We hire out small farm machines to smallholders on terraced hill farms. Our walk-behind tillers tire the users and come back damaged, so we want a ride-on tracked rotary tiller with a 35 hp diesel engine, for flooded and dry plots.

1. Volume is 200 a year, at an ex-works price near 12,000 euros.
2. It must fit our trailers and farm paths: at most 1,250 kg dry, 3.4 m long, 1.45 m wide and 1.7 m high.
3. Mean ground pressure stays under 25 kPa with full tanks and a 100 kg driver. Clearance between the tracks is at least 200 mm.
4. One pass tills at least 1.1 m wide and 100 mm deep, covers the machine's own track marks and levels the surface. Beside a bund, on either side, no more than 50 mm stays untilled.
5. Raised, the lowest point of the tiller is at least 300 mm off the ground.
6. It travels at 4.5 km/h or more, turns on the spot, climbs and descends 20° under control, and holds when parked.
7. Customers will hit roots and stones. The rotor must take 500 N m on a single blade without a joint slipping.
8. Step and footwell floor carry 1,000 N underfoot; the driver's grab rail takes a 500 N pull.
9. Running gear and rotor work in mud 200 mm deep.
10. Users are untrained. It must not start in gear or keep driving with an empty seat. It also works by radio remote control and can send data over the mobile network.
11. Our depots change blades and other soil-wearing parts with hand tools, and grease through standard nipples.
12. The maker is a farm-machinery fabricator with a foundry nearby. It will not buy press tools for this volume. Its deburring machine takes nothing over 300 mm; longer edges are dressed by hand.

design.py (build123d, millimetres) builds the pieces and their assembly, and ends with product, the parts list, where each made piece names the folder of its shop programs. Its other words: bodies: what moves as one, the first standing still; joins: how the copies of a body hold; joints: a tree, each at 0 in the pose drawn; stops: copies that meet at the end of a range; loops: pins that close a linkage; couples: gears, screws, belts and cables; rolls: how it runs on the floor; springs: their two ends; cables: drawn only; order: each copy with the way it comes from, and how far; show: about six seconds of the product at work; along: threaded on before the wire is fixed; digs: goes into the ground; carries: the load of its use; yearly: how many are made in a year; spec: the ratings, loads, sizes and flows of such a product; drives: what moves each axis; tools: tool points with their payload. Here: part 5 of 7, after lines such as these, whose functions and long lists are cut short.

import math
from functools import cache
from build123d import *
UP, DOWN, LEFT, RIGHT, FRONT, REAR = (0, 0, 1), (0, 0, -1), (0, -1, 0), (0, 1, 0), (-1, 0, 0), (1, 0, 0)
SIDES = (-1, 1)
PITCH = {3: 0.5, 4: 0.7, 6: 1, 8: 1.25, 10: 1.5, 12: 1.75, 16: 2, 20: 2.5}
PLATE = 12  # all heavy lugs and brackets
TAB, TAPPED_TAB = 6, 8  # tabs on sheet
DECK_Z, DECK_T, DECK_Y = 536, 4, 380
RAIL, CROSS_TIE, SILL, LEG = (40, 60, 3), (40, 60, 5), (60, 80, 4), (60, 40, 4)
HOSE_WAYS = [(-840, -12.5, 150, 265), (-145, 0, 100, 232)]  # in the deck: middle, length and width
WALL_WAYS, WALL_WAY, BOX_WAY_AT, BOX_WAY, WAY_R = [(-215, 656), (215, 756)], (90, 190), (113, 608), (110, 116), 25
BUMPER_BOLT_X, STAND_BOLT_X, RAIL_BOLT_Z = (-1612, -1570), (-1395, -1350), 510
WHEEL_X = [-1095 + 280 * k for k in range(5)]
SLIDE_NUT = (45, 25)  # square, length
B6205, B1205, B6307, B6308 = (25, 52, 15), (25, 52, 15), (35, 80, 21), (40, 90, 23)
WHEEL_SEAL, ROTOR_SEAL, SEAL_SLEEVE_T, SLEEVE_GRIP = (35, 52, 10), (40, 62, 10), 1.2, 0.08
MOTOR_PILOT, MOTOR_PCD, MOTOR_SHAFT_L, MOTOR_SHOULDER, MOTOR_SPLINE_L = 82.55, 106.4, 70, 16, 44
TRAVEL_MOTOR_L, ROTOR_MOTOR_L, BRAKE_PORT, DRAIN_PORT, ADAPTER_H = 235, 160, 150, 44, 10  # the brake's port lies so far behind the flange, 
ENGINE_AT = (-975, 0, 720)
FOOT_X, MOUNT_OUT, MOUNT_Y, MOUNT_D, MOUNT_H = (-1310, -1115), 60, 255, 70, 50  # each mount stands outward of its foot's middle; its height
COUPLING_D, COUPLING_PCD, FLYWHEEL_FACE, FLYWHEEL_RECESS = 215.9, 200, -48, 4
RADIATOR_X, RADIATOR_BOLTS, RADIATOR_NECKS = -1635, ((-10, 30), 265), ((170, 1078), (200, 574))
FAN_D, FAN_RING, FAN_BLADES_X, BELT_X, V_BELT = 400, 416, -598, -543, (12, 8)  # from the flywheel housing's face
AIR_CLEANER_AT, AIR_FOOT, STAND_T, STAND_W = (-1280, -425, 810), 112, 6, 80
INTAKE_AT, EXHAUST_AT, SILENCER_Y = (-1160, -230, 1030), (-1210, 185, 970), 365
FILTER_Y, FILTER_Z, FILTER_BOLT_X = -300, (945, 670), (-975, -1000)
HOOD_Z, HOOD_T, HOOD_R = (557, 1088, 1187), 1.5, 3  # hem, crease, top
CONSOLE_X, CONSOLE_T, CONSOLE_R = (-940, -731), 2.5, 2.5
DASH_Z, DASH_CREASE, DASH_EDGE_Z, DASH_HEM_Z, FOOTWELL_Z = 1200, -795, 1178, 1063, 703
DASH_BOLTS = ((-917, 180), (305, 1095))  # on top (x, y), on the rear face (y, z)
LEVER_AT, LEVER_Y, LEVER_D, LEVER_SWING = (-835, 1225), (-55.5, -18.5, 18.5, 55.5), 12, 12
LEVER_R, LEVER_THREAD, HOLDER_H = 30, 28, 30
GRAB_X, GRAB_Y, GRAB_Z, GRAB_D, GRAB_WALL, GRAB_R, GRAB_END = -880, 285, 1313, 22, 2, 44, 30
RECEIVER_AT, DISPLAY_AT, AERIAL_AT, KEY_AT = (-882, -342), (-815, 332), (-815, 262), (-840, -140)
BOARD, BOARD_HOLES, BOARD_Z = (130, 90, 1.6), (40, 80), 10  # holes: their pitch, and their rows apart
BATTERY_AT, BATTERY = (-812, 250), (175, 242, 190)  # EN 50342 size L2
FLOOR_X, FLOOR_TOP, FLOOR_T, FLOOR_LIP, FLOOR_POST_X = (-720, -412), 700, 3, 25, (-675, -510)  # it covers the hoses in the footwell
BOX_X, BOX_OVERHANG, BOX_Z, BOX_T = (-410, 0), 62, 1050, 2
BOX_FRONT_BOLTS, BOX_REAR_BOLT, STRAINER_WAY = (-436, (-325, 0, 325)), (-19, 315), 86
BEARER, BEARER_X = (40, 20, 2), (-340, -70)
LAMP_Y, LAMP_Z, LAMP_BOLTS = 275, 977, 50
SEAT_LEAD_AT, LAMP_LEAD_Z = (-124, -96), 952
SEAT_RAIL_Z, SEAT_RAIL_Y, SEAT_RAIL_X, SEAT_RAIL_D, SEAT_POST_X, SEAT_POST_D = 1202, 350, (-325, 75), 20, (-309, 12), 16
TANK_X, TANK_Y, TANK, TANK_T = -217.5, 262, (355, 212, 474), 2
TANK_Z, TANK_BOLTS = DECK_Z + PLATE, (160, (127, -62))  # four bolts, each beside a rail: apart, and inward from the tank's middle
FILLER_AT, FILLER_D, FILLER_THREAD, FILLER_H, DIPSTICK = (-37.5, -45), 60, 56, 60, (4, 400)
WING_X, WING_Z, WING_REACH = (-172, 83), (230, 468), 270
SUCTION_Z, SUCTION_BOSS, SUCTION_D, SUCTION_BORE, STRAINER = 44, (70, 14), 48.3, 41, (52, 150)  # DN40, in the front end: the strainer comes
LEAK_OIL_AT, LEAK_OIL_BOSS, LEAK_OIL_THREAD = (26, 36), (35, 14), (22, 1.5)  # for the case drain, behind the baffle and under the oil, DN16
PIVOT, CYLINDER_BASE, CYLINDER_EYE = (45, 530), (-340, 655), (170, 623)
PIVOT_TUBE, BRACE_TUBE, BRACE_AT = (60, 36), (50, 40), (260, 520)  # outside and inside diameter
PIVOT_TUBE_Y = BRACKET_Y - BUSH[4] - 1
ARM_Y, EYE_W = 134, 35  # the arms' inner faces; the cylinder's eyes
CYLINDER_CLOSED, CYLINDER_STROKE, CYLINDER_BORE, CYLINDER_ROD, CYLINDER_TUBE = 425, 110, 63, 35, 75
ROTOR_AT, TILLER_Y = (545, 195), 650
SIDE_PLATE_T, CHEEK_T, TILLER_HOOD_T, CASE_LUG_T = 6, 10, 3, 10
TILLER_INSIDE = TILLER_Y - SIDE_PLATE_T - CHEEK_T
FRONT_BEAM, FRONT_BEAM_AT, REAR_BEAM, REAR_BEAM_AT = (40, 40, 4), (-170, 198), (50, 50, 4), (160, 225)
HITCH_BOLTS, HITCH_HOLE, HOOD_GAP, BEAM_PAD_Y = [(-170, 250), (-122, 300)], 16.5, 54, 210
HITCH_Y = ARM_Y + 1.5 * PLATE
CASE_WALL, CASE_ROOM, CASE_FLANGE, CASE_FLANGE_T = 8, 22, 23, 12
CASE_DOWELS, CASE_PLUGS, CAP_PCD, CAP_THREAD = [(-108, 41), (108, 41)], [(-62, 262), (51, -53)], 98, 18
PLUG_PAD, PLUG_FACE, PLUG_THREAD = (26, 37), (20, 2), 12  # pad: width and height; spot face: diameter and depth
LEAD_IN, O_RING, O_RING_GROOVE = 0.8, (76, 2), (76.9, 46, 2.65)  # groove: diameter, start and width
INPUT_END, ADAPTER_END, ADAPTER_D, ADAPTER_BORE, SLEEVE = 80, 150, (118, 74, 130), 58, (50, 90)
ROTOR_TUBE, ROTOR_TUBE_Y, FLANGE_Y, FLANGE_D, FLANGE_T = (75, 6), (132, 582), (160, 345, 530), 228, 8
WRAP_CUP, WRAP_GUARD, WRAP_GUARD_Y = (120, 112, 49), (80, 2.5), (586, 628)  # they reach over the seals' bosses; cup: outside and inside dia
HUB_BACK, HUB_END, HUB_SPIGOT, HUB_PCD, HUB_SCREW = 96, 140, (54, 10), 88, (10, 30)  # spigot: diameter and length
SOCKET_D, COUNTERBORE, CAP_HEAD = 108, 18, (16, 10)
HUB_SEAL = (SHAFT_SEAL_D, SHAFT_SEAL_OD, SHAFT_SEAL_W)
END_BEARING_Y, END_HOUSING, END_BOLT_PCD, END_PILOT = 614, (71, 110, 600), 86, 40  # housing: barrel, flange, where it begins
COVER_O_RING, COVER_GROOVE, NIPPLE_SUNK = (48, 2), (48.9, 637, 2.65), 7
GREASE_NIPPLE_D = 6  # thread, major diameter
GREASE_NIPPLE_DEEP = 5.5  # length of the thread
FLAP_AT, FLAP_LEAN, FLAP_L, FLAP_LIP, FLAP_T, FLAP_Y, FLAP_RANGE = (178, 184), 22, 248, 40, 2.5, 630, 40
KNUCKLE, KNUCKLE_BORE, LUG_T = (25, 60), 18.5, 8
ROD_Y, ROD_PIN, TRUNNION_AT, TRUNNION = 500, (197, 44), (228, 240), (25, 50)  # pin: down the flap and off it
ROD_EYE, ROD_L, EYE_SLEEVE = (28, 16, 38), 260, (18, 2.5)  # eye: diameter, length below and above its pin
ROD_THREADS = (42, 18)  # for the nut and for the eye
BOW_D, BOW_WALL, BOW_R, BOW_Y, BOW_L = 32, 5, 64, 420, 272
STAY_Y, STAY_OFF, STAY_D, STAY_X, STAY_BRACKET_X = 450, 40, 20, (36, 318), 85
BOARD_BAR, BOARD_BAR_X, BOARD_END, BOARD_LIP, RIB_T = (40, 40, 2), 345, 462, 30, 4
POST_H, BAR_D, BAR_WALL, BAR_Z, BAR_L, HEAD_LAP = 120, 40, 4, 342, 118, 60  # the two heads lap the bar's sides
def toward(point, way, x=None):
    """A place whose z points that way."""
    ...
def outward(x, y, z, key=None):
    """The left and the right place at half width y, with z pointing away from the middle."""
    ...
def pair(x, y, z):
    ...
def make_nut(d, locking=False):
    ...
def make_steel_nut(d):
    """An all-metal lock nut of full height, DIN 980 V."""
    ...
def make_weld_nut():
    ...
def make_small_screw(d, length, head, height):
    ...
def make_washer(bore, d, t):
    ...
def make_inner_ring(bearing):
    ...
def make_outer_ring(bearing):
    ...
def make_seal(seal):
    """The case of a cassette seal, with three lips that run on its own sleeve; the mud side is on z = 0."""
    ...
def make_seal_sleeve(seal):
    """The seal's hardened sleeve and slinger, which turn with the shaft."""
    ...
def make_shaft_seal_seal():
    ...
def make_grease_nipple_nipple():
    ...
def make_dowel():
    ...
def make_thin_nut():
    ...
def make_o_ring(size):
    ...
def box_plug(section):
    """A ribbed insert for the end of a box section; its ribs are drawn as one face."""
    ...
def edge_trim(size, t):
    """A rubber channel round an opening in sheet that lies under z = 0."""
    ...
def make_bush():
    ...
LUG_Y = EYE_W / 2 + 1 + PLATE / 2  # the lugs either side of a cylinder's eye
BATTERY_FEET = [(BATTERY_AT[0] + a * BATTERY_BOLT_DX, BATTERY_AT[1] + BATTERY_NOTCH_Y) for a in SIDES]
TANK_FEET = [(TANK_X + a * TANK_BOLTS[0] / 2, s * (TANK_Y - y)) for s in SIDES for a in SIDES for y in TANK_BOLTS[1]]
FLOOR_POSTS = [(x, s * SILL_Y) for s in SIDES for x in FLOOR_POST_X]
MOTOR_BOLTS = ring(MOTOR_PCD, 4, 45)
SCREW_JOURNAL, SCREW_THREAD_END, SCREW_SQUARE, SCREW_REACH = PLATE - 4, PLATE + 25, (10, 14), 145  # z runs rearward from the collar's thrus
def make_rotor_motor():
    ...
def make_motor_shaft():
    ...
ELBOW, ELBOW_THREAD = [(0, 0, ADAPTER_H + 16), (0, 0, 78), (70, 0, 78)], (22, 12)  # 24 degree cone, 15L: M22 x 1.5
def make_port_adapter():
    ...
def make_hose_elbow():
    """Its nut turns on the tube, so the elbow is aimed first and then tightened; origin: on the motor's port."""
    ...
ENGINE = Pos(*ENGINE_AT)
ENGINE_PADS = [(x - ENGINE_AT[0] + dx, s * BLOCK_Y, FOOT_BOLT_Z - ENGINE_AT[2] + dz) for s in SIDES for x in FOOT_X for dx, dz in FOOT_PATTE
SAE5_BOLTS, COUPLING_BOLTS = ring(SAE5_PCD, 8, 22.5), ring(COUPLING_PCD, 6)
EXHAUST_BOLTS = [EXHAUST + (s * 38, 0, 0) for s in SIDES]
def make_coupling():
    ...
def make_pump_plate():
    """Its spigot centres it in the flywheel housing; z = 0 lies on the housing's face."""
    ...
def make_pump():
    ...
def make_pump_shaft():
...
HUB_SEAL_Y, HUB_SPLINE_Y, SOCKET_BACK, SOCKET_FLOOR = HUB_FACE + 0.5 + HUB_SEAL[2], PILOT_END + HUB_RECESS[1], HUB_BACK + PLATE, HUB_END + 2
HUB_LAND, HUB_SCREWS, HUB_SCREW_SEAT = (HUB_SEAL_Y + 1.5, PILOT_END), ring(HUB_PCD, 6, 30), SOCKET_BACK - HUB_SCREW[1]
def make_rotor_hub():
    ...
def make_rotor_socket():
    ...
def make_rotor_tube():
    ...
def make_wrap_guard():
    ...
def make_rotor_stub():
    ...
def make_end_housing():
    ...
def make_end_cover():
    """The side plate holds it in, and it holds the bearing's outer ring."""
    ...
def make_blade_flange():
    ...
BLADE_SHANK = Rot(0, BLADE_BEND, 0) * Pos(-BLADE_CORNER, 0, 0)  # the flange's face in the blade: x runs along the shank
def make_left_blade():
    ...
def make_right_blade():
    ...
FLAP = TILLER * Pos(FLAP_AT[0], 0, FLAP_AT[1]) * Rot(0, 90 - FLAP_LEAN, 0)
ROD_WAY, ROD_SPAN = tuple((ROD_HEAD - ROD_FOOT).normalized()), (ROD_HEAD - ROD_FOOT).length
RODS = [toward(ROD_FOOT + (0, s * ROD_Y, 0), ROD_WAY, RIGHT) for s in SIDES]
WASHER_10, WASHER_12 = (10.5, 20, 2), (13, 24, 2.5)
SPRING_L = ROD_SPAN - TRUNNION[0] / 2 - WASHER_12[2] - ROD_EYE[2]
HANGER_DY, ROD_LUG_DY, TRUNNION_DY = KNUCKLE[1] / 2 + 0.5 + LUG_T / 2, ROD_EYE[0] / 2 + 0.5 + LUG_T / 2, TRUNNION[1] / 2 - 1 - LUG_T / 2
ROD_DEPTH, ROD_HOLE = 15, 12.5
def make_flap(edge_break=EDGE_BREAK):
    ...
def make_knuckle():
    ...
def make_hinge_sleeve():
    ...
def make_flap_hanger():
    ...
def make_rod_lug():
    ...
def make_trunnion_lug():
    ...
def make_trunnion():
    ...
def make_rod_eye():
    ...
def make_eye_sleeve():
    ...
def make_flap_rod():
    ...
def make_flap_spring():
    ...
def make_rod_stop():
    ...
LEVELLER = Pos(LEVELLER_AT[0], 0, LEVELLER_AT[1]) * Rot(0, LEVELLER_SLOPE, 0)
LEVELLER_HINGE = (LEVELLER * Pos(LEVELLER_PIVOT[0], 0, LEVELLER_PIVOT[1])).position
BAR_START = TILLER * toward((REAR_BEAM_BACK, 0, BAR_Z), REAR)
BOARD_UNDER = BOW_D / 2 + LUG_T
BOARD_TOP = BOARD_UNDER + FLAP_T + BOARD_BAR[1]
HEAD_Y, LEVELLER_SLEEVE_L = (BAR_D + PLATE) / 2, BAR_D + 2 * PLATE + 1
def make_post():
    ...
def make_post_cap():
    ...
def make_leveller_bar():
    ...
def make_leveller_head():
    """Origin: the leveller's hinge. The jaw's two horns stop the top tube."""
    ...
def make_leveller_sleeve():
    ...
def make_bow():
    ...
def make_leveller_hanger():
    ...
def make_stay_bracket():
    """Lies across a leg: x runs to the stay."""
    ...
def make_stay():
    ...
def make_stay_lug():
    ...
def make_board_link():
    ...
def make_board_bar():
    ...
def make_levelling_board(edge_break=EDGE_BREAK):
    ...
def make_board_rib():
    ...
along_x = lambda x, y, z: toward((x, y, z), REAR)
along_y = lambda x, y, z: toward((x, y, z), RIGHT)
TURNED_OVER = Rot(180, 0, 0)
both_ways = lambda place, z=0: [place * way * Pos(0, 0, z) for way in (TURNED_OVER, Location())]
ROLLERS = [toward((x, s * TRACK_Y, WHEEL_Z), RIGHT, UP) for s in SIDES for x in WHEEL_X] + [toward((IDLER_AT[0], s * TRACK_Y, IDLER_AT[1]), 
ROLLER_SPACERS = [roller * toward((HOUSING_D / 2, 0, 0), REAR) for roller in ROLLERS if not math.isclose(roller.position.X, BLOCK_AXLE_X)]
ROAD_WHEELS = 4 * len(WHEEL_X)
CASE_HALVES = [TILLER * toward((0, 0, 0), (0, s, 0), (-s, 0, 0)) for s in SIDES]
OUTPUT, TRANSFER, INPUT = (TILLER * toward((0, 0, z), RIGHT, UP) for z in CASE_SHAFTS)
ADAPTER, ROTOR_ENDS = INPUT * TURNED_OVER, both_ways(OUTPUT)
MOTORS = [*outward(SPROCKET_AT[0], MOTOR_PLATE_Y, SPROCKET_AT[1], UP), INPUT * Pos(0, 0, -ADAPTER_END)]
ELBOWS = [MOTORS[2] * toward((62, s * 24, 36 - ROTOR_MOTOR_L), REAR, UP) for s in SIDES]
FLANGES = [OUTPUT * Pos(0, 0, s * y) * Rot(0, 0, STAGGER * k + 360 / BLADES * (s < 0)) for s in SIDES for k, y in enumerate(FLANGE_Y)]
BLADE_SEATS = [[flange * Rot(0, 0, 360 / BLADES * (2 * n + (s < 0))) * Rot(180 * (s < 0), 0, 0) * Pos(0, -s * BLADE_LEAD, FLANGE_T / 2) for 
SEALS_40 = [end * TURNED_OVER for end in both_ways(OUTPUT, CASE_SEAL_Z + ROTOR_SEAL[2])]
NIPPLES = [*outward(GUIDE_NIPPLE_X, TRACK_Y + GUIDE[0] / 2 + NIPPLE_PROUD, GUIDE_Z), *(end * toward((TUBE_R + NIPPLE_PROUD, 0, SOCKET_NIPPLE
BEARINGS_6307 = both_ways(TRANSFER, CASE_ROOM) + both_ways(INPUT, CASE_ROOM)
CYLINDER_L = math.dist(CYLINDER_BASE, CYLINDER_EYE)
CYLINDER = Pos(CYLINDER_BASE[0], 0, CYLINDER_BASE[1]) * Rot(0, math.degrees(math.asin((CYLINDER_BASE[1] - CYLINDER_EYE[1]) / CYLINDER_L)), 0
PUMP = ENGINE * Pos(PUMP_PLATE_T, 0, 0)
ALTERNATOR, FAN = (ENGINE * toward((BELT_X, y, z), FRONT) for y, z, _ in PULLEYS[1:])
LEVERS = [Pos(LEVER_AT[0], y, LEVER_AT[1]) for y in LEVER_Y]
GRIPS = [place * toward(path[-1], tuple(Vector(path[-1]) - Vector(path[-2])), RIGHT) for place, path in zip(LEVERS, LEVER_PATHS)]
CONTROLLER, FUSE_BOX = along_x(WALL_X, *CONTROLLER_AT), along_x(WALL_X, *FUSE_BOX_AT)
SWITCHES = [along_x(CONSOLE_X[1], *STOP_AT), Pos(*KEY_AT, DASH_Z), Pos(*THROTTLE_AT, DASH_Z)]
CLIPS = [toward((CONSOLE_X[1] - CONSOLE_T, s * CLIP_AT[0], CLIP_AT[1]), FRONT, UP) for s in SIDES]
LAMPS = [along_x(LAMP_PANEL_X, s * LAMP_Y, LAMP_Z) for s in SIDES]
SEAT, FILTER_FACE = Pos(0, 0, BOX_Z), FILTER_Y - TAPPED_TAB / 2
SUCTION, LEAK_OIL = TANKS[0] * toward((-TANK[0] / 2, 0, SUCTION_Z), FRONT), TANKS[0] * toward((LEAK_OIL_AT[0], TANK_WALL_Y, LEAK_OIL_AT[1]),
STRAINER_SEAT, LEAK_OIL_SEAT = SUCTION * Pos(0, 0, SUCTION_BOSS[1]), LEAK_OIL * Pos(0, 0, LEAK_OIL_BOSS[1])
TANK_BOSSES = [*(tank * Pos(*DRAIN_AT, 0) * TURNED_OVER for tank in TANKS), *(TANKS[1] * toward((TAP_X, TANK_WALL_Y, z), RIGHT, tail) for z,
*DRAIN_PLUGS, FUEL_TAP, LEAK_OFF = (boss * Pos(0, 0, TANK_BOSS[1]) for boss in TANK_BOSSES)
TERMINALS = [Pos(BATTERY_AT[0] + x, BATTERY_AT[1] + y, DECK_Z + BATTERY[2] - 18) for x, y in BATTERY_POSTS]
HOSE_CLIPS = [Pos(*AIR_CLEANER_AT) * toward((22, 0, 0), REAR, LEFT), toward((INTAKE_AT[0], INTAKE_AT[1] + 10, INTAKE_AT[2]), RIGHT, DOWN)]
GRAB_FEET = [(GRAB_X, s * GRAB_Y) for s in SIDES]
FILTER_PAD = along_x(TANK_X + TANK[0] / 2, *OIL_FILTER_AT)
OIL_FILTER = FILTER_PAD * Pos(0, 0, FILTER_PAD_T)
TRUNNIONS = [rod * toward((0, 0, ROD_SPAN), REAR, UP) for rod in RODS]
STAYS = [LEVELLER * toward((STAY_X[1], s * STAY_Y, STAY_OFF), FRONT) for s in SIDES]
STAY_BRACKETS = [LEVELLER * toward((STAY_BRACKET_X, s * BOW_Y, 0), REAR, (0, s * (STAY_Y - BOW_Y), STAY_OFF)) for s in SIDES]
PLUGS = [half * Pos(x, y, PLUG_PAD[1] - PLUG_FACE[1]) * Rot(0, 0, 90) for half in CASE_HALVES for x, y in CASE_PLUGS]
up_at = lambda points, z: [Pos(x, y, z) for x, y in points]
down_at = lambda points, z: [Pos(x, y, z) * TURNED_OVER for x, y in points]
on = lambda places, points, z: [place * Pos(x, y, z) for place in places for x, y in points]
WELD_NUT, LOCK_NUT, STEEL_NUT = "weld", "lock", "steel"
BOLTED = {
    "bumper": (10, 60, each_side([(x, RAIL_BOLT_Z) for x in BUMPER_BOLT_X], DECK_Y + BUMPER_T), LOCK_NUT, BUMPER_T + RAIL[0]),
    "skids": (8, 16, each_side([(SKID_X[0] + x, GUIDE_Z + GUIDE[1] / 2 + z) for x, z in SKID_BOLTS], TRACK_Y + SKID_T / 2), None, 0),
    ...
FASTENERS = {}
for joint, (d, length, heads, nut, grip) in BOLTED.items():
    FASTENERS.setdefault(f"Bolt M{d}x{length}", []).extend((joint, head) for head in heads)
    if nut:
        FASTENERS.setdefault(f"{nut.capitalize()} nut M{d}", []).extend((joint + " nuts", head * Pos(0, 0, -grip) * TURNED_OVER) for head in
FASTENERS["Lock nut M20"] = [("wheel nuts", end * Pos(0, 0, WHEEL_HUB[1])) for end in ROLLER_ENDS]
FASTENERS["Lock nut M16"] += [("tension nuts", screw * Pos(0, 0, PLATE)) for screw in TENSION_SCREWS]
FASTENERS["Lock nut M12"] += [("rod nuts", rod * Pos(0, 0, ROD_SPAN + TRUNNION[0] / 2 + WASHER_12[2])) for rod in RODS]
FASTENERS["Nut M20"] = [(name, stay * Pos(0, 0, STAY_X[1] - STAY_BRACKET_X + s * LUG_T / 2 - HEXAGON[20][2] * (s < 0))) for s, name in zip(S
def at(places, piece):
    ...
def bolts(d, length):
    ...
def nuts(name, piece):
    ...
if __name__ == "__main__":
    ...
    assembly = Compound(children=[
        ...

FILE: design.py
        ENGINE * Pos(FLYWHEEL_FACE, 0, 0) * make_coupling(),  # Coupling-1
        along_x(*ENGINE_AT) * make_pump_plate(),  # Pump plate-1
        PUMP * make_pump(),  # Pump-1
        PUMP * make_pump_shaft(),  # Pump shaft-1
        Pos(RADIATOR_X, 0, DECK_Z) * make_radiator(),  # Radiator-1
        FAN * make_fan(),  # Fan-1
        ALTERNATOR * make_alternator_pulley(),  # Alternator pulley-1
        ENGINE * Pos(BELT_X, 0, 0) * make_fan_belt(),  # Fan belt-1
        Pos(sum(STAND_BOLT_X) / 2, -DECK_Y, RAIL_BOLT_Z) * make_air_stand(),  # Air stand-1
        Pos(*AIR_CLEANER_AT) * make_air_cleaner(),  # Air cleaner-1
        Pos(*AIR_CLEANER_AT) * make_intake_hose(),  # Intake hose-1
        *at(HOSE_CLIPS, make_hose_clip()),  # Hose clip
        Pos(*EXHAUST_AT) * make_silencer(),  # Silencer-1
        Pos(CONSOLE_X[0], FILTER_FACE, FILTER_Z[0]) * make_fuel_filter(),  # Fuel filter-1
        Pos(CONSOLE_X[0], FILTER_FACE, FILTER_Z[1]) * make_water_separator(),  # Water separator-1
        HOOD * make_hood(),  # Hood-1
        HOOD * make_grille(),  # Grille-1

        CONSOLE * make_console_wall(),  # Console wall-1
        *at([along_x(WALL_X, *way) for way in WALL_WAYS], edge_trim(WALL_WAY, CONSOLE_T)),  # Wall trim
        CONSOLE * make_left_console_side(),  # Left console side-1
        CONSOLE * make_right_console_side(),  # Right console side-1
        CONSOLE * make_dash(),  # Dash-1
        Pos(CONSOLE_X[0], 0, HOOD_Z[2] - HOOD_T) * make_hood_ledge(),  # Hood ledge-1
        *at([Pos(CONSOLE_X[0], FILTER_Y, z) for z in FILTER_Z], make_filter_tab()),  # Filter tab
        *at([toward((CONSOLE_X[1] - CONSOLE_T - TAPPED_TAB / 2, s * CONSOLE_INSIDE, DASH_BOLTS[1][1]), REAR, (0, -s, 0)) for s in SIDES], make_dash_tab()),  # Dash tab
        Pos(WALL_X, 0, VALVE_BRACKET_Z) * make_valve_bracket(),  # Valve bracket-1
        Pos(LEVER_AT[0], 0, LEVER_AT[1]) * make_valve(),  # Valve bank-1
        *at(LEVERS, make_lever_holder()),  # Lever holder
        *at(on(LEVERS, [(0, 0)], HOLDER_H), make_thin_nut()),  # Thin nut M12
        *at(LEVERS[::3], make_straight_lever()),  # Straight lever
        *at(LEVERS[1:3], make_bent_lever()),  # Bent lever
        *at(GRIPS, make_grip()),  # Grip
        Pos(GRAB_X, 0, DASH_Z) * make_grab_rail(),  # Grab rail-1
        *at(up_at(GRAB_FEET, DASH_Z), make_rail_end()),  # Rail end
        *at(down_at(GRAB_FEET, DASH_Z - CONSOLE_T), make_backing_washer()),  # Backing washer
        Pos(*RECEIVER_AT, DASH_Z) * make_receiver(),  # Receiver-1
        Pos(*DISPLAY_AT, DASH_Z) * make_display(),  # Display-1
        Pos(*DISPLAY_AT, DASH_Z) * make_display_hood(),  # Display hood-1
        Pos(*AERIAL_AT, DASH_Z) * make_aerial(),  # Aerial-1
        SWITCHES[0] * make_stop_button(),  # Stop button-1
        SWITCHES[1] * make_key_switch(),  # Key switch-1
        SWITCHES[2] * make_throttle(),  # Throttle-1
        SWITCHES[2] * make_throttle_knob(),  # Throttle knob-1
        *at(on(SWITCHES, [(0, 0)], -CONSOLE_T - 6), make_switch_nut()),  # Switch nut
        *at(CLIPS, make_cable_clip()),  # Cable clip
        Pos(0, 0, FLOOR_TOP) * make_floor(),  # Floor-1
        *at(down_at(FLOOR_POSTS, FLOOR_TOP - FLOOR_T), make_floor_post()),  # Floor post
        CONTROLLER * make_controller_box(),  # Controller box-1
        CONTROLLER * Pos(0, 0, BOARD_Z) * make_controller_board(),  # Controller board-1
        CONTROLLER * Pos(0, 0, CONTROLLER_H) * make_controller_lid(),  # Controller lid-1
        *at(on([CONTROLLER], BOARD_SCREWS, BOARD_Z + BOARD[2]), make_small_screw(3, 6, 5.6, 2.4)),  # Screw M3x6
        *at(on([CONTROLLER], LID_SCREWS, CONTROLLER_H + 3), make_small_screw(4, 10, 7, 4)),  # Screw M4x10
        FUSE_BOX * make_fuse_box(),  # Fuse box-1
        Pos(*BATTERY_AT, DECK_Z) * make_battery(),  # Battery-1
        TERMINALS[0] * make_terminal(),  # Plus terminal-1
        TERMINALS[1] * make_terminal(),  # Minus terminal-1
        *at([Pos(x, y, DECK_Z) * Rot(0, 0, 180 * k) for k, (x, y) in enumerate(BATTERY_FEET)], make_battery_clamp()),  # Battery clamp

        TANKS[0] * make_oil_tank_shell(),  # Oil tank shell-1
        TANKS[1] * make_fuel_tank_shell(),  # Fuel tank shell-1
        TANKS[0] * make_oil_tank_tub(),  # Oil tank tub-1
        TANKS[1] * make_fuel_tank_tub(),  # Fuel tank tub-1
        *at(on(TANKS, [(s * TANK_BOLTS[0] / 2, 0) for s in SIDES], 0), make_tank_foot()),  # Tank foot
        *at(down_at(TANK_FEET, DECK_Z - DECK_T), make_washer(*WASHER_10)),  # Washer M10
        *at([WING, WING * Rot(0, 180, 0)], make_wing_side()),  # Wing side
        WING * Pos(0, WING_REACH - TANK_T / 2, 0) * make_wing_end(),  # Wing end-1
        TANKS[0] * make_baffle(),  # Baffle-1
        SUCTION * make_suction_boss(),  # Suction boss-1
        STRAINER_SEAT * make_strainer(),  # Strainer-1
        LEAK_OIL * make_leak_oil_boss(),  # Leak oil boss-1
        LEAK_OIL_SEAT * make_leak_oil_elbow(),  # Leak oil elbow-1
        *at(TANK_BOSSES, make_tank_boss()),  # Tank boss
        FUEL_TAP * make_fuel_tap(),  # Fuel tap-1
        LEAK_OFF * make_hose_tail(),  # Hose tail-1
        *at(FILLERS, make_filler_neck()),  # Filler neck
        *at(on(FILLERS, [(0, 0)], FILLER_H), make_filler_cap()),  # Filler cap
        FILTER_PAD * make_filter_pad(),  # Filter pad-1
        OIL_FILTER * make_oil_filter(),  # Oil filter-1
        OIL_FILTER * make_oil_filter_cap(),  # Oil filter cap-1
        BOX * make_box_top(),  # Box top-1
        *at([toward((BOX_X[0] + 4, s * BOX_WAY_AT[0], BOX_WAY_AT[1]), FRONT) for s in SIDES], edge_trim(BOX_WAY, BOX_T)),  # Box trim
        *at(pair(BOX_X[1], DECK_Y - BOX_T / 2, DECK_Z), make_box_side()),  # Box side
        *at([toward((BOX_X[1] - BOX_T / 2, s * BOX_INSIDE, DECK_Z + 4), (-s, 0, 0), (0, -s, 0)) for s in SIDES], make_box_edge()),  # Box edge
        BOX * make_lamp_panel(),  # Lamp panel-1
        *at([along_y(x, -BOX_INSIDE, BOX_UNDER - BEARER[1] / 2) for x in BEARER_X], make_seat_bearer()),  # Seat bearer
        *at([toward((BOX_REAR_BOLT[0], s * BOX_INSIDE, DECK_Z + TAB / 2), UP, (0, -s, 0)) for s in SIDES], make_box_tab()),  # Box tab
        Pos(*SEAT_LEAD_AT, BOX_Z) * make_grommet(),  # Grommet-1
        *at(LAMPS, make_lamp()),  # Lamp
        *at(LAMPS, make_lamp_lens()),  # Lamp lens
        Pos(0, 0, SEAT_RAIL_Z) * make_seat_rail(),  # Seat rail-1
        *at(up_at(SEAT_POSTS, BOX_Z), make_seat_post()),  # Seat post
        SEAT * make_seat_frame(),  # Seat frame-1
        SEAT * make_seat_cushion(),  # Seat cushion-1
        SEAT * BACKREST * make_back_cushion(),  # Back cushion-1
        SEAT * make_lap_belt(),  # Lap belt-1

        CYLINDER * make_cylinder_barrel(),  # Cylinder barrel-1
        CYLINDER * Pos(CYLINDER_L - CYLINDER_CLOSED, 0, 0) * make_cylinder_rod(),  # Cylinder rod-1
        LIFT * along_y(0, 0, 0) * make_pivot_tube(),  # Pivot tube-1
        *at(outward(PIVOT[0], PIVOT_TUBE_Y, PIVOT[1]), make_bush()),  # Bush
        along_y(BRACE_AT[0], -BRACE_L / 2, BRACE_AT[1]) * make_brace_tube(),  # Brace tube-1
        *at(outward(BRACE_AT[0], BRACE_L / 2, BRACE_AT[1]), tube_plug(*BRACE_TUBE)),  # Tube plug
        *at(pair(PIVOT[0], ARM_Y + PLATE / 2, PIVOT[1]), make_lift_arm()),  # Lift arm
        *at(pair(PIVOT[0], LUG_Y, PIVOT[1]), make_tower()),  # Tower

        TILLER * along_y(FRONT_BEAM_AT[0], -TILLER_INSIDE, FRONT_BEAM_AT[1]) * make_front_beam(),  # Front beam-1
        TILLER * along_y(REAR_BEAM_AT[0], -TILLER_INSIDE, REAR_BEAM_AT[1]) * make_rear_beam(),  # Rear beam-1
        *at(pair(ROTOR_AT[0], TILLER_INSIDE + CHEEK_T / 2, ROTOR_AT[1]), make_cheek()),  # Cheek
        *at(pair(ROTOR_AT[0], TILLER_Y - SIDE_PLATE_T / 2, ROTOR_AT[1]), make_side_plate()),  # Side plate
        *at(pair(ROTOR_AT[0], HOOD_GAP + TILLER_HOOD_W / 2, ROTOR_AT[1]), make_tiller_hood()),  # Tiller hood
        *at(pair(ROTOR_AT[0], HITCH_Y, ROTOR_AT[1]), make_hitch_plate()),  # Hitch plate
        *at(pair(ROTOR_AT[0], HITCH_Y, ROTOR_AT[1]), make_hood_rib()),  # Hood rib
        TILLER * Pos(0, CASE_FLANGE_T + CASE_LUG_T / 2, 0) * make_front_case_lug(),  # Front case lug-1
        TILLER * Pos(0, CASE_FLANGE_T + CASE_LUG_T / 2, 0) * make_rear_case_lug(),  # Rear case lug-1
        *at(pair(ROTOR_AT[0], SHARE_LUG_Y, ROTOR_AT[1]), make_share_lug()),  # Share lug
        TILLER * make_share_shank(),  # Share shank-1
        TILLER * SHARE * make_share(),  # Share-1
        *at([TILLER * along_x(REAR_BEAM_BACK, s * BEAM_PAD_Y, REAR_BEAM_AT[1]) for s in SIDES], make_beam_pad()),  # Beam pad
        *at([TILLER * Pos(FLAP_AT[0], s * BEAM_PAD_Y + a * HANGER_DY, FLAP_AT[1]) for s in SIDES for a in SIDES], make_flap_hanger()),  # Flap hanger
        *at([TILLER * Pos(TRUNNION_AT[0], s * ROD_Y + a * TRUNNION_DY, TRUNNION_AT[1]) for s in SIDES for a in SIDES], make_trunnion_lug()),  # Trunnion lug
        TILLER * Pos(REAR_BEAM_AT[0], 0, REAR_BEAM_TOP) * make_post(),  # Post-1
        TILLER * Pos(REAR_BEAM_AT[0], 0, POST_TOP) * make_post_cap(),  # Post cap-1
        BAR_START * make_leveller_bar(),  # Leveller bar-1
        BAR_START * Pos(0, 0, BAR_L) * tube_plug(BAR_D, BAR_D - 2 * BAR_WALL),  # Leveller plug-1
        *at(pair(LEVELLER_HINGE.X, HEAD_Y, LEVELLER_HINGE.Z), make_leveller_head()),  # Leveller head

        *at(CASE_HALVES, make_case_half()),  # Case half
        *at(on(CASE_HALVES[:1], CASE_DOWELS, -10), make_dowel()),  # Dowel
        *at([PLUGS[0], PLUGS[1], PLUGS[3], *DRAIN_PLUGS], make_oil_plug()),  # Oil plug
        PLUGS[2] * make_breather(),  # Breather-1
        INPUT * make_pinion(),  # Pinion-1
        TRANSFER * make_transfer_gear(),  # Transfer gear-1
        TRANSFER * make_transfer_shaft(),  # Transfer shaft-1
        OUTPUT * make_rotor_gear(),  # Rotor gear-1
        OUTPUT * make_output_shaft(),  # Output shaft-1
        *at(BEARINGS_6307, make_inner_ring(B6307)),  # Bearing 6307 inner
        *at(BEARINGS_6307, make_outer_ring(B6307)),  # Bearing 6307 outer
        *at(both_ways(OUTPUT, CASE_ROOM), make_inner_ring(B6308)),  # Bearing 6308 inner
        *at(both_ways(OUTPUT, CASE_ROOM), make_outer_ring(B6308)),  # Bearing 6308 outer
        *at(SEALS_40, make_seal(ROTOR_SEAL)),  # Seal 40
        *at(SEALS_40, make_seal_sleeve(ROTOR_SEAL)),  # Seal 40 sleeve
        INPUT * make_bearing_cap(),  # Bearing cap-1
        *at(both_ways(INPUT, O_RING_GROOVE[1] + O_RING_GROOVE[2] / 2), make_o_ring(O_RING)),  # O-ring
        ADAPTER * make_motor_adapter(),  # Motor adapter-1
        INPUT * Pos(0, 0, -JOURNAL_END - 0.5 - SLEEVE[1]) * make_sleeve(),  # Sleeve-1
        MOTORS[2] * make_rotor_motor(),  # Rotor motor-1
        MOTORS[2] * make_motor_shaft(),  # Rotor motor shaft-1
        *at(ELBOWS, make_port_adapter()),  # Port adapter
        *at(ELBOWS, make_hose_elbow()),  # Hose elbow
        *at(ROTOR_ENDS, make_rotor_hub()),  # Rotor hub
        *at([end * TURNED_OVER for end in both_ways(OUTPUT, HUB_SEAL_Y)], make_shaft_seal_seal()),  # Hub seal
        *at([place * TURNED_OVER for place in on(ROTOR_ENDS, HUB_SCREWS, HUB_SCREW_SEAT)], make_small_screw(*HUB_SCREW, *CAP_HEAD)),  # Screw M10x30
        *at(ROTOR_ENDS, make_rotor_socket()),  # Rotor socket
        *at(both_ways(OUTPUT, ROTOR_TUBE_Y[0]), make_rotor_tube()),  # Rotor tube
        *at(ROTOR_ENDS, make_rotor_stub()),  # Rotor stub
        *at(both_ways(OUTPUT, WRAP_GUARD_Y[0]), make_wrap_guard()),  # Wrap guard
        *at(both_ways(OUTPUT, END_BEARING_Y), make_inner_ring(B1205)),  # Bearing 1205 inner
        *at(both_ways(OUTPUT, END_BEARING_Y), make_outer_ring(B1205)),  # Bearing 1205 outer
        *at(ROTOR_ENDS, make_end_housing()),  # End housing

        *at(ROTOR_ENDS, make_end_cover()),  # End cover
        *at(both_ways(OUTPUT, COVER_GROOVE[1] + COVER_GROOVE[2] / 2), make_o_ring(COVER_O_RING)),  # Cover O-ring
        *at(NIPPLES, make_grease_nipple_nipple()),  # Grease nipple
        *at(FLANGES, make_blade_flange()),  # Blade flange
        *at([seat * BLADE_SHANK.inverse() for seat in BLADE_SEATS[0]], make_left_blade()),  # Left blade
        *at([seat * BLADE_SHANK.inverse() for seat in BLADE_SEATS[1]], make_right_blade()),  # Right blade

        FLAP * make_flap(),  # Flap-1
        *at([FLAP * along_y(0, s * BEAM_PAD_Y - KNUCKLE[1] / 2, 0) for s in SIDES], make_knuckle()),  # Knuckle
        *at([FLAP * along_y(0, s * BEAM_PAD_Y - (KNUCKLE[1] + 1) / 2, 0) for s in SIDES], make_hinge_sleeve()),  # Hinge sleeve
        *at([FLAP * Pos(0, s * ROD_Y + a * ROD_LUG_DY, 0) for s in SIDES for a in SIDES], make_rod_lug()),  # Rod lug
        *at(RODS, make_rod_eye()),  # Rod eye
        *at([rod * along_x(-(ROD_EYE[0] + 1) / 2, 0, 0) for rod in RODS], make_eye_sleeve()),  # Eye sleeve
        *at(on(RODS, [(0, 0)], ROD_EYE[2] - ROD_DEPTH + ROD_L), make_flap_rod()),  # Flap rod
        *at(on(RODS, [(0, 0)], ROD_EYE[2]), make_flap_spring()),  # Flap spring
        *at(on(RODS, [(0, 0)], ROD_EYE[2]), make_rod_stop()),  # Rod stop
        *at(on(RODS, [(0, 0)], ROD_EYE[2] + SPRING_L) + on(RODS, [(0, 0)], ROD_SPAN + TRUNNION[0] / 2), make_washer(*WASHER_12)),  # Washer M12
        *at(TRUNNIONS, make_trunnion()),  # Trunnion
        *at([LEVELLER, LEVELLER * Pos(BOW_L, 0, 0) * Rot(0, 0, 180)], make_bow()),  # Bow
        *at([LEVELLER * place for place in pair(0, (LEVELLER_SLEEVE_L + LUG_T) / 2, 0)], make_leveller_hanger()),  # Leveller hanger
        along_y(LEVELLER_HINGE.X, -LEVELLER_SLEEVE_L / 2, LEVELLER_HINGE.Z) * make_leveller_sleeve(),  # Leveller sleeve-1
        *at(STAY_BRACKETS, make_stay_bracket()),  # Stay bracket
        *at(STAYS, make_stay()),  # Stay
        *at([LEVELLER * place for place in pair(0, STAY_Y + (STAY_D + TAB) / 2, 0)], make_stay_lug()),  # Stay lug
        LEVELLER * Pos(0, 0, BOW_D / 2) * make_board_link(),  # Board link-1
        LEVELLER * along_y(BOARD_BAR_X, -TILLER_Y, BOARD_TOP - BOARD_BAR[1] / 2) * make_board_bar(),  # Board bar-1
        *at([LEVELLER * place for place in outward(BOARD_BAR_X, TILLER_Y, BOARD_TOP - BOARD_BAR[1] / 2)], box_plug(BOARD_BAR)),  # Bar plug
        LEVELLER * Pos(0, 0, BOARD_UNDER) * make_levelling_board(),  # Levelling board-1
        *at([LEVELLER * Pos(0, k * (TILLER_Y - 2 * RIB_T), 0) for k in (-1, 0, 1)], make_board_rib()),  # Board rib

        *bolts(8, 16),  # Bolt M8x16
        *bolts(8, 20),  # Bolt M8x20
        *bolts(8, 25),  # Bolt M8x25
        *bolts(8, 30),  # Bolt M8x30
        *bolts(10, 16),  # Bolt M10x16
        *bolts(10, 20),  # Bolt M10x20
        *bolts(10, 25),  # Bolt M10x25
        *bolts(10, 30),  # Bolt M10x30
        *bolts(10, 40),  # Bolt M10x40
        *bolts(10, 50),  # Bolt M10x50
        *bolts(10, 60),  # Bolt M10x60
        *bolts(10, 65),  # Bolt M10x65
        *bolts(10, 80),  # Bolt M10x80
        *bolts(12, 30),  # Bolt M12x30
        *bolts(12, 35),  # Bolt M12x35
        *bolts(12, 40),  # Bolt M12x40
        *bolts(12, 45),  # Bolt M12x45
        *bolts(12, 65),  # Bolt M12x65
        *bolts(12, 100),  # Bolt M12x100
        *bolts(16, 50),  # Bolt M16x50
        *bolts(16, 110),  # Bolt M16x110
        *nuts("Weld nut M8", make_weld_nut()),  # Weld nut M8
        *nuts("Lock nut M8", make_nut(8, True)),  # Lock nut M8
        *nuts("Lock nut M10", make_nut(10, True)),  # Lock nut M10
        *nuts("Lock nut M12", make_nut(12, True)),  # Lock nut M12
        *nuts("Lock nut M16", make_nut(16, True)),  # Lock nut M16
        *nuts("Lock nut M20", make_nut(20, True)),  # Lock nut M20
        *nuts("Steel nut M12", make_steel_nut(12)),  # Steel nut M12
        *nuts("Steel nut M16", make_steel_nut(16)),  # Steel nut M16
        *nuts("Nut M20", make_nut(20)),  # Nut M20
    ])


# ---------------------------------------------------------------- the product

S235, S355, DC01, C45 = "mild steel S235", "structural steel S355", "steel DC01", "steel C45"
CRMO, GEAR_STEEL = "alloy steel 42CrMo4", "case-hardening steel 16MnCr5"
BLACK, YELLOW, RED, GREY, ZINC, BRIGHT = "#1b1b1b paint", "#f4d200 paint", "#cf3f1c paint", "#55493f paint", "zinc steel", "steel"

MADE = {
    (S235, BLACK): ["Deck", "Outer rail", "Crush sleeve", "Roller spacer", "Inner rail", "End member", "Outrigger", "Sill", "Sill tie", "Hose hoop", "Guide post", "Guide end", "Skid lug", "Bumper plate", "Bumper tube",
                    "Pump plate", "Console wall", "Left console side", "Right console side", "Dash", "Hood ledge", "Filter tab", "Dash tab", "Valve bracket", "Grab rail", "Rail end", "Tank foot", "Tank boss", "Suction boss",
                    "Leak oil boss", "Filler neck", "Filter pad", "Floor post", "Cheek", "Tiller hood", "Flap hanger", "Trunnion lug", "Wrap guard"],
    (S355, BLACK): ["Cross tie", "Leg", "Track beam", "Guide tube", "Idler fork", "Slide tube", "Engine foot", "Air stand", "Seat rail", "Seat post", "Motor plate", "Motor stay", "Roller post", "Pivot bracket", "Cylinder lug",
                    "Pin boss", "Roller housing", "Slide nut", "Pivot tube", "Brace tube", "Lift arm", "Tower", "Side plate", "Hitch plate", "Front case lug", "Rear case lug", "Rotor socket", "Rotor tube", "Rotor stub",
                    "End housing", "End cover", "Blade flange", "Bearing cap", "Front beam", "Share lug", "Share shank", "Step", "Floor", "Saddle block", "Fork sole", "Hood rib"],
    (S355, "#8fa9cf paint"): ["Motor adapter"],
    (S355, GREY): ["Leveller bar", "Leveller head", "Leveller hanger", "Bow"],
    (S235, RED): ["Rear beam", "Beam pad"],
    (S235, GREY): ["Post", "Post cap", "Flap", "Knuckle", "Rod lug", "Stay bracket", "Stay lug", "Board link", "Board bar", "Levelling board", "Board rib"],
    (S235, YELLOW): ["Seat bearer", "Box tab"],
    (S235, ZINC): ["End washer", "Backing washer", "Rod eye", "Flap rod", "Eye sleeve", "Hinge sleeve", "Leveller sleeve", "Trunnion", "Stay", "Rod stop"],
    (DC01, YELLOW): ["Hood", "Grille", "Box top", "Box side", "Box edge", "Lamp panel"],
    (DC01, BLACK): ["Oil tank shell", "Fuel tank shell", "Oil tank tub", "Fuel tank tub", "Wing side", "Wing end", "Baffle"],
    (C45, ZINC): ["Pin", "Tension screw", "Roller stub", "Roller axle"],
    (C45, BLACK): ["Top roller", "Rotor hub"],
    (C45, BRIGHT): ["Sleeve"],
    (CRMO, ZINC): ["Straight lever", "Bent lever"],
    (CRMO, BRIGHT): ["Output shaft", "Transfer shaft"],
    (CRMO, BLACK): ["Sprocket", "Left blade", "Right blade"],
    ("wear steel 450 HB", BLACK): ["Share", "Track skid"],
    (GEAR_STEEL, BRIGHT): ["Pinion", "Transfer gear", "Rotor gear"],
    ("ductile iron", GREY): ["Road wheel", "Idler wheel"],
    ("cast iron", GREY): ["Case half"],
    ("spring steel", "blackened steel"): ["Flap spring"],
    ("FR4", "green"): ["Controller board"],
}
PIECES = {name: {"folder": name.lower().replace(" ", "_"), "material": material, "finish": finish} for (material, finish), names in MADE.items() for name in names}


def bought(name, material, finish, grams, threads=(), **more):
    return {"bought": name, "material": material, "finish": finish, "grams": grams, **({"threads": list(threads)} if threads else {}), **more}


def threads(points, way, d, depth, pitch=None, male=False):
    return [{"male": male, "d": d, "pitch": pitch or PITCH[d], "from": list(p), "to": list(Vector(p) + Vector(way) * depth)} for p in points]


PIECES["Tension screw"]["threads"] = threads([(0, 0, -15)], DOWN, 20, SCREW_REACH - 15, male=True)
PIECES["Slide nut"]["threads"] = threads([(0, 0, 0)], UP, 20, SLIDE_NUT[1])
PIECES["Flap rod"]["threads"] = threads([(0, 0, 0)], DOWN, 12, ROD_THREADS[0], male=True) + threads([(0, 0, -ROD_L)], UP, 12, ROD_THREADS[1], male=True)
PIECES["Rod eye"]["threads"] = threads([(0, 0, ROD_EYE[2])], DOWN, 12, ROD_DEPTH + 3)


def motor_threads(length):
    return threads([(x, y, 0) for x, y in MOTOR_BOLTS], DOWN, 12, 18) + threads([(62, s * 24, 36 - length) for s in SIDES], FRONT, 21, 14, 1.814)


TRAVEL_MOTOR = "orbital hydraulic motor 315 cm3 for closed loops, SAE A, splined shaft 32 x 14 x 2 on taper rollers, with mud seal, case drain port, Hall pickup and a spring-applied brake that is released through its own port"
ROTOR_MOTOR = "orbital hydraulic motor 80 cm3, SAE A, splined shaft 32 x 14 x 2, with a brake valve that shuts its outlet when the feed fails, cross-port relief valves (50 bar when braking), check valves that drain its case to the port of lower pressure, and an O-ring on its pilot"
DIESEL = "diesel engine, 3 cylinders, water-cooled, 25.7 kW at 2600 rpm, SAE 5, with guarded 400 mm belt fan, 12 V starter, 40 A alternator, fuel solenoid and CAN governor actuator"
PUMPS = ("hydraulic pump stack, SAE B, 210 bar: two variable piston pumps of 18 cm3 for closed loops, pilot-controlled, with anti-stall valve, 6 cm3 charge pump, brake valve and two cut-off solenoids 12 V 2 A;"
         " gear pumps of 20 and 4 cm3; common inlet elbow DN40, case drain elbow DN16 and a second case port")
THROTTLE = "throttle dial 22 mm with friction knob, CAN, IP67"
VALVE = ("valve bank with four hand levers and CAN actuators: a detented and a spring-centred spool of 60 l/min, and two friction-held pilot valves for travel;"
         " with reliefs, cooler bypass, an unloading solenoid 12 V 2 A, and neutral switches in series on the travel and rotor levers")
CASSETTE = "cassette shaft seal for mud, {} x {} x {}, nbr, three greased lips on its own hardened sleeve"
LIFT_CYLINDER = f"hydraulic cylinder 63/35 x {CYLINDER_STROKE}, eye ends for 30 mm pins, 180 bar, with holding valve and position sensor"
DRIVER_SEAT, WORK_LAMP = "tractor seat 460 mm on slides, with lap belt and seat switch", "LED work lamp 12 V 18 W, IP67"
RETURN_FILTER, DISPLAY, ENCLOSURE = "tank-side return filter, self-sealing, 10 um, 160 l/min, with flange gasket", "CAN display 12 V 5 W with 4G modem and sun hood, IP66", "die-cast enclosure 156 x 116 x 43, IP67, with three cable glands"
SHAFT_THREAD = threads([(0, 0, MOTOR_SHAFT_L)], DOWN, 10, 24)
PIECES |= {
    "Track": bought("rubber track belt 250 x 90 x 38, steel cord and iron cores", "rubber", "#33261f rubber", 46800),
    "Travel motor": bought(TRAVEL_MOTOR, "cast iron", BLACK, 17000, motor_threads(TRAVEL_MOTOR_L)),
    "Travel motor shaft": bought(TRAVEL_MOTOR, "steel", BRIGHT, 1200, SHAFT_THREAD),
    "Rotor motor": bought(ROTOR_MOTOR, "cast iron", "#2f8fd8 paint", 9000, motor_threads(ROTOR_MOTOR_L)),
    "Rotor motor shaft": bought(ROTOR_MOTOR, "steel", BRIGHT, 1200, SHAFT_THREAD),
    "Port adapter": bought("straight hydraulic adapter G1/2 to 15L, with sealing ring", "steel", ZINC, 90, threads([(0, 0, 0)], DOWN, 21, 12, 1.814, True) + threads([(0, 0, ADAPTER_H + 2)], UP, *ELBOW_THREAD, 1.5, True)),
    "Hose elbow": bought("hydraulic hose fitting, swept elbow with swivel nut 15L, DN12", "steel", "chrome", 240, threads([(0, 0, ADAPTER_H + 2)], UP, *ELBOW_THREAD, 1.5)),
    "Engine": bought(DIESEL, "cast iron", "#202020 paint", 165000, threads([(0, y, z) for y, z in SAE5_BOLTS], FRONT, 10, 22) + threads(ENGINE_PADS[:8], RIGHT, 10, 22) + threads(ENGINE_PADS[8:], LEFT, 10, 22) + threads(EXHAUST_BOLTS, LEFT, 8, 18)),
    "Crankshaft": bought(DIESEL, "steel", BRIGHT, 30000, threads([(FLYWHEEL_FACE, y, z) for y, z in COUPLING_BOLTS], FRONT, 8, 18)),
    "Coupling": bought("flywheel coupling, elastomer, SAE 6.5, with sliding hub for 13-tooth spline", "steel", "dark grey paint", 3200),
    "Pump": bought(PUMPS, "aluminium", "#c9c2b4 paint", 24000),
    "Pump shaft": bought(PUMPS, "steel", BRIGHT, 520),
    "Rubber mount": bought("captive engine mount M12, 400 N/mm, snubbed at 3 mm each way, flange holes 110 apart", "steel and rubber", "black rubber", 620, threads([(0, 0, MOUNT_H)], DOWN, 12, 26)),
    "Radiator": bought("combined water and oil cooler, 35 kW, with shroud for a 400 mm engine fan", "aluminium", BLACK, 11500),
    "Fan": bought(DIESEL, "PA6", "black plastic", 1900),
    "Alternator pulley": bought(DIESEL, "steel", ZINC, 550),
    "Fan belt": bought("V-belt AVX13", "rubber", "black rubber", 90),
    "Air cleaner": bought("dry air cleaner, 190 mm steel canister, with rain cap", "steel", "#1f2026 paint", 3200, threads([(x, 0, -AIR_FOOT) for x in AIR_BOLT_X], UP, 8, 18)),
    "Intake hose": bought("moulded intake hose, 50 mm bore", "rubber", "#3b3330 rubber", 640, flexible=True),
    "Hose clip": bought("worm-drive hose clip DIN 3017, 50 to 70, 12 wide, yellow zinc", "steel", "brass", 30),
    "Silencer": bought("exhaust silencer 104 x 420 with stack", "steel", "#4a4644 paint", 4200),
    "Fuel filter": bought("diesel filter with head and priming pump", "aluminium", "aluminium", 600),
    "Water separator": bought("diesel water separator with clear bowl and shut-off tap", "aluminium", "#aab4ee plastic", 350),
    "Valve bank": bought(VALVE, "cast iron", BLACK, 11000),
    "Lever holder": bought(VALVE, "steel", ZINC, 90, threads([(0, 0, HOLDER_H)], DOWN, 12, 18)),
    "Grip": bought("push-on lever grip for 12 mm rod", "rubber", "black rubber", 12),
    "Receiver": bought("radio remote control receiver, CAN, 12 V 3 W, IP67", "PA6", "#262422 plastic", 650, threads([(s * 30, 0, 0) for s in SIDES], UP, 8, 16)),
    "Display": bought(DISPLAY, "ABS", "#8f9296 plastic", 600, threads([(0, s * 18, 0) for s in SIDES], UP, 8, 16)),
    "Display hood": bought(DISPLAY, "ABS", "#f0b83a plastic", 120),
    "Aerial": bought("stub aerial 4G", "PVC", "black plastic", 60, threads([(0, 0, 0)], UP, 8, 16)),
    "Stop button": bought("emergency stop button 22 mm, 40 mm head, twist release, 2 NC, 10 A", "PA6", "red plastic", 50, threads([(0, 0, 0)], DOWN, 22, 13, 1.5, True)),
    "Key switch": bought("starter key switch 22 mm with rain cap, 12 V 30 A", "PA6", "black plastic", 80, threads([(0, 0, 0)], DOWN, 22, 13, 1.5, True)),
    "Throttle": bought(THROTTLE, "PA6", "black plastic", 50, threads([(0, 0, 0)], DOWN, 22, 13, 1.5, True)),
    "Throttle knob": bought(THROTTLE, "PA6", "black plastic", 18),
    "Cable clip": bought("P-clip 18 mm, plastic-coated, for M8", "steel", BLACK, 14),
    "Switch nut": bought("panel nut M22 x 1.5", "PA6", "grey plastic", 4, threads([(0, 0, 0)], UP, 22, 6, 1.5)),
    "Controller box": bought(ENCLOSURE, "aluminium", BLACK, 480, threads([(x, y, BOARD_Z) for x, y in BOARD_SCREWS], DOWN, 3, 7) + threads([(x, y, CONTROLLER_H) for x, y in LID_SCREWS], DOWN, 4, 12)),
    "Controller lid": bought("lid with gasket for enclosure 156 x 116", "aluminium", BLACK, 150),
    "Screw M3x6": {"bought": "ISO7045 M3x6"},
    "Screw M4x10": {"bought": "ISO4762 M4x10"},
    "Fuse box": bought("fuse and relay box with battery isolator, key relay, start relay and 60 A charge fuse, 12 V 200 A, IP65", "PA6", "black plastic", 700),
    "Battery": bought("starter battery, lead-acid, 12 V 60 Ah, size L2", "PP", "black plastic", 15000),
    "Plus terminal": bought("post clamp, plus, with cover and 250 A fuse", "brass", "red plastic", 160),
    "Minus terminal": bought("post clamp, minus, with cover", "brass", "black plastic", 110),
    "Strainer": bought("tank suction strainer M56 x 2, 125 um, 100 l/min, with sealing ring and swivel elbow for DN40 hose", "aluminium", "aluminium", 620, threads([(0, 0, 0)], DOWN, FILLER_THREAD, SUCTION_BOSS[1], 2, True)),
    "Leak oil elbow": bought("adjustable hydraulic elbow M22 x 1.5 to 18L, with O-ring and lock nut", "steel", ZINC, 170, threads([(0, 0, 0)], DOWN, LEAK_OIL_THREAD[0], PLUG_THREAD, LEAK_OIL_THREAD[1], True)),
    "Fuel tap": bought("fuel tap M12 with sealing ring and swivel barb for 6 mm hose", "brass", "brass", 75, threads([(0, 0, 0)], DOWN, 12, PLUG_THREAD, male=True)),
    "Hose tail": bought("banjo elbow M12 with sealing ring and barb for 6 mm hose", "brass", "brass", 55, threads([(0, 0, 0)], DOWN, 12, PLUG_THREAD, male=True)),
    "Battery clamp": bought("battery hold-down clamp B13", "PA6-GF30", "black plastic", 45),
    "Filler cap": bought("vented filler cap M56 x 2 with dipstick", "steel", "chrome", 190, threads([(0, 0, 0)], DOWN, FILLER_THREAD, 20, 2)),
    "Oil filter": bought(RETURN_FILTER, "aluminium", "aluminium", 1500),
    "Oil filter cap": bought(RETURN_FILTER, "aluminium", "#ee2a18 paint", 250),
    "Tube plug": bought("ribbed insert for round tube 50 x 5", "TPE", "black plastic", 14),
    "Leveller plug": bought("ribbed insert for round tube 40 x 4", "TPE", "black plastic", 9),
    **{name: bought("ribbed insert for box section {} x {} x {}".format(*section), "TPE", "black plastic", grams) for name, section, grams in (("Rail plug", RAIL, 12), ("Sill plug", SILL, 22), ("Bar plug", BOARD_BAR, 8))},
    **{name: bought("rubber edge trim for an opening of {} x {}".format(*size), "rubber", "black rubber", round(sum(size) / 12))
       for name, size in (("Front deck trim", HOSE_WAYS[0][2:]), ("Rear deck trim", HOSE_WAYS[1][2:]), ("Wall trim", WALL_WAY), ("Box trim", BOX_WAY))},
    "Grommet": bought("rubber grommet for a 12 mm hole", "rubber", "black rubber", 1.2),
    "Lamp": bought(WORK_LAMP, "aluminium", "chrome", 300, threads([(s * LAMP_BOLTS / 2, 0, 0) for s in SIDES], UP, 8, 18)),
    "Lamp lens": bought(WORK_LAMP, "PC", "white plastic", 60),
    "Seat frame": bought(DRIVER_SEAT, "steel", BLACK, 8500, threads([(x, y, 0) for x, y in SEAT_BOLTS], UP, 8, 18)),
    "Seat cushion": bought(DRIVER_SEAT, "foam", "#85838c plastic", 1500),
    "Back cushion": bought(DRIVER_SEAT, "foam", "#85838c plastic", 1100),
    "Lap belt": bought(DRIVER_SEAT, "fabric", "black fabric", 300),
    "Cylinder barrel": bought(LIFT_CYLINDER, "steel", BLACK, 7000),
    "Cylinder rod": bought(LIFT_CYLINDER, "steel", "chrome", 4200),
    "Bush": bought("flanged sintered bush 30 x 38 x 30, flange 46 x 4", "sintered bronze", "bronze", 99),
    "Bearing 6205 inner": bought("sealed ball bearing 6205-2RS, 25 x 52 x 15", "steel", BRIGHT, 42),
    "Bearing 6205 outer": bought("sealed ball bearing 6205-2RS, 25 x 52 x 15", "steel", BRIGHT, 86),
    "Bearing 1205 inner": bought("self-aligning ball bearing 1205, 25 x 52 x 15", "steel", BRIGHT, 46),
    "Bearing 1205 outer": bought("self-aligning ball bearing 1205, 25 x 52 x 15", "steel", BRIGHT, 92),
    "Bearing 6307 inner": bought("ball bearing 6307 C3, 35 x 80 x 21", "steel", BRIGHT, 150),
    "Bearing 6307 outer": bought("ball bearing 6307 C3, 35 x 80 x 21", "steel", BRIGHT, 310),
    "Bearing 6308 inner": bought("ball bearing 6308 C3, 40 x 90 x 23", "steel", BRIGHT, 210),
    "Bearing 6308 outer": bought("ball bearing 6308 C3, 40 x 90 x 23", "steel", BRIGHT, 420),
    "Seal 35": bought(CASSETTE.format(*WHEEL_SEAL), "rubber", "black rubber", 20),
    "Seal 35 sleeve": bought(CASSETTE.format(*WHEEL_SEAL), "stainless steel", BRIGHT, 16),
    "Seal 40": bought(CASSETTE.format(*ROTOR_SEAL), "rubber", "black rubber", 30),
    "Seal 40 sleeve": bought(CASSETTE.format(*ROTOR_SEAL), "stainless steel", BRIGHT, 22),
    "Hub seal": bought("rotary shaft seal {} x {} x {}, type AS, nbr".format(*HUB_SEAL), "rubber", "black rubber", 27),
    "Grease nipple": bought("grease nipple M6, DIN 71412 A, straight", "steel", ZINC, 3.1, threads([(0, 0, 0)], DOWN, GREASE_NIPPLE_D, GREASE_NIPPLE_DEEP, male=True)),
    "Sealing cap": bought("end cap seal 52 x 7, nbr on steel", "rubber", "black rubber", 18),
    "Circlip": bought("shaft circlip DIN 471 25 x 1.2, groove 23.9 x 1.3", "spring steel", "blackened steel", 2, flexible=True),
    "Dowel": {"bought": "ISO2338 8x20"},
    "Oil plug": bought("screw plug M12 with sealing ring", "steel", ZINC, 24, threads([(0, 0, 0)], DOWN, 12, PLUG_THREAD, male=True)),
    "Breather": bought("gearbox breather M12 with elbow and riser", "steel", "#e63a1e paint", 120, threads([(0, 0, 0)], DOWN, 12, PLUG_THREAD, male=True)),
    "Thin nut M12": {"bought": "ISO4035 M12"},
    "O-ring": {"bought": f"ORING {O_RING[0]}x{O_RING[1]}"},
    "Cover O-ring": {"bought": "ORING {}x{}".format(*COVER_O_RING)},
    "Screw M10x30": {"bought": "ISO4762 M{}x{}".format(*HUB_SCREW)},
    **{f"Steel nut M{d}": bought(f"all-metal lock nut DIN 980 V M{d}, class 10", "steel", ZINC, grams, threads([(0, 0, 0)], UP, d, d)) for d, grams in ((12, 15), (16, 34))},
    "Washer M10": {"bought": "ISO7089 M10"},
    "Washer M12": {"bought": "ISO7089 M12"},
    "Weld nut M8": bought("flanged weld nut DIN 977 M8, unplated", S235, BLACK, 11, threads([(0, 0, 0)], UP, 8, 10)),
    "Nut M20": {"bought": "ISO4032 M20"},
    **{name: {"bought": name.replace("Bolt", "ISO4017").replace("Lock nut", "ISO7040")} for name in FASTENERS if name.startswith(("Bolt", "Lock"))},
    **{f"Bolt M{d}x{length}": {"bought": f"ISO4017 M{d}x{length} 10.9"} for d, length, _, nut, _ in BOLTED.values() if nut == STEEL_NUT},
}


def of(name, *numbers):
    return [f"{name}-{k}" for k in numbers or (1,)]


def first(name, count):
    return of(name, *range(1, count + 1))


def fasteners(*joints):
    return [f"{name}-{k + 1}" for name, copies in FASTENERS.items() for k, (joint, _) in enumerate(copies) if joint in joints]


def fastened(*joints):
    return fasteners(*joints, *(joint + " nuts" for joint in joints))


def joined(how, these, those):
    """Pairs two lists off; the shorter one is shared out along the longer."""
    count = max(len(these), len(those))
    return [[these[k * len(these) // count], those[k * len(those) // count], how] for k in range(count)]


def welded(these, *others):
    return [join for those in others for join in joined("weld", these, those)]


def middle(x, z):
    return [x, 0, z]


def hinge(name, on, at, axis=LEFT, **more):
    return {"name": name, "type": "hinge", "on": on, "moves": name, "at": list(at), "axis": list(axis), **more}


def slide(name, on, at, axis, ends, **more):
    return {"name": name, "type": "slide", "on": on, "moves": name, "at": list(at), "axis": list(axis), "range": [round(end, 1) for end in ends], **more}


def spread(length):
    """The angle at the lift's pivot between the cylinder's two pins."""
    a, b = math.dist(PIVOT, CYLINDER_BASE), math.dist(PIVOT, CYLINDER_EYE)
    return math.degrees(math.acos((a * a + b * b - length * length) / (2 * a * b)))


SIDE_NAMES = ("left", "right")
ROLLER_NAMES = [f"{side} roller {k + 1}" for side in SIDE_NAMES for k in range(len(WHEEL_X))] + [f"{side} idler" for side in SIDE_NAMES]
LEVER_NAMES = ("lift lever", "left lever", "right lever", "rotor lever")
LEVER_COPIES = ("Straight lever-1", "Bent lever-1", "Bent lever-2", "Straight lever-2")
WHEELS = first("Road wheel", ROAD_WHEELS) + first("Idler wheel", 4)
BLADE_COPIES = first("Left blade", len(BLADE_SEATS[0])) + first("Right blade", len(BLADE_SEATS[1]))
SPACER_COPIES = first("Roller spacer", len(ROLLER_SPACERS))
BEAM_SPACERS, FORK_SPACERS = SPACER_COPIES[:-2], SPACER_COPIES[-2:]
ENDS = lambda k: (2 * k + 1, 2 * k + 2)  # the bearings, seals and nuts of roller k
TOP_BEARINGS = [ENDS(len(ROLLERS) + j) for j in (0, 1)]
ROTOR_SEALS, TOP_SEALS = ENDS(len(ROLLERS)), ENDS(len(ROLLERS) + 1)
both = lambda *names: [copy for name in names for copy in of(name, 1, 2)]
single = lambda *names: [name + "-1" for name in names]
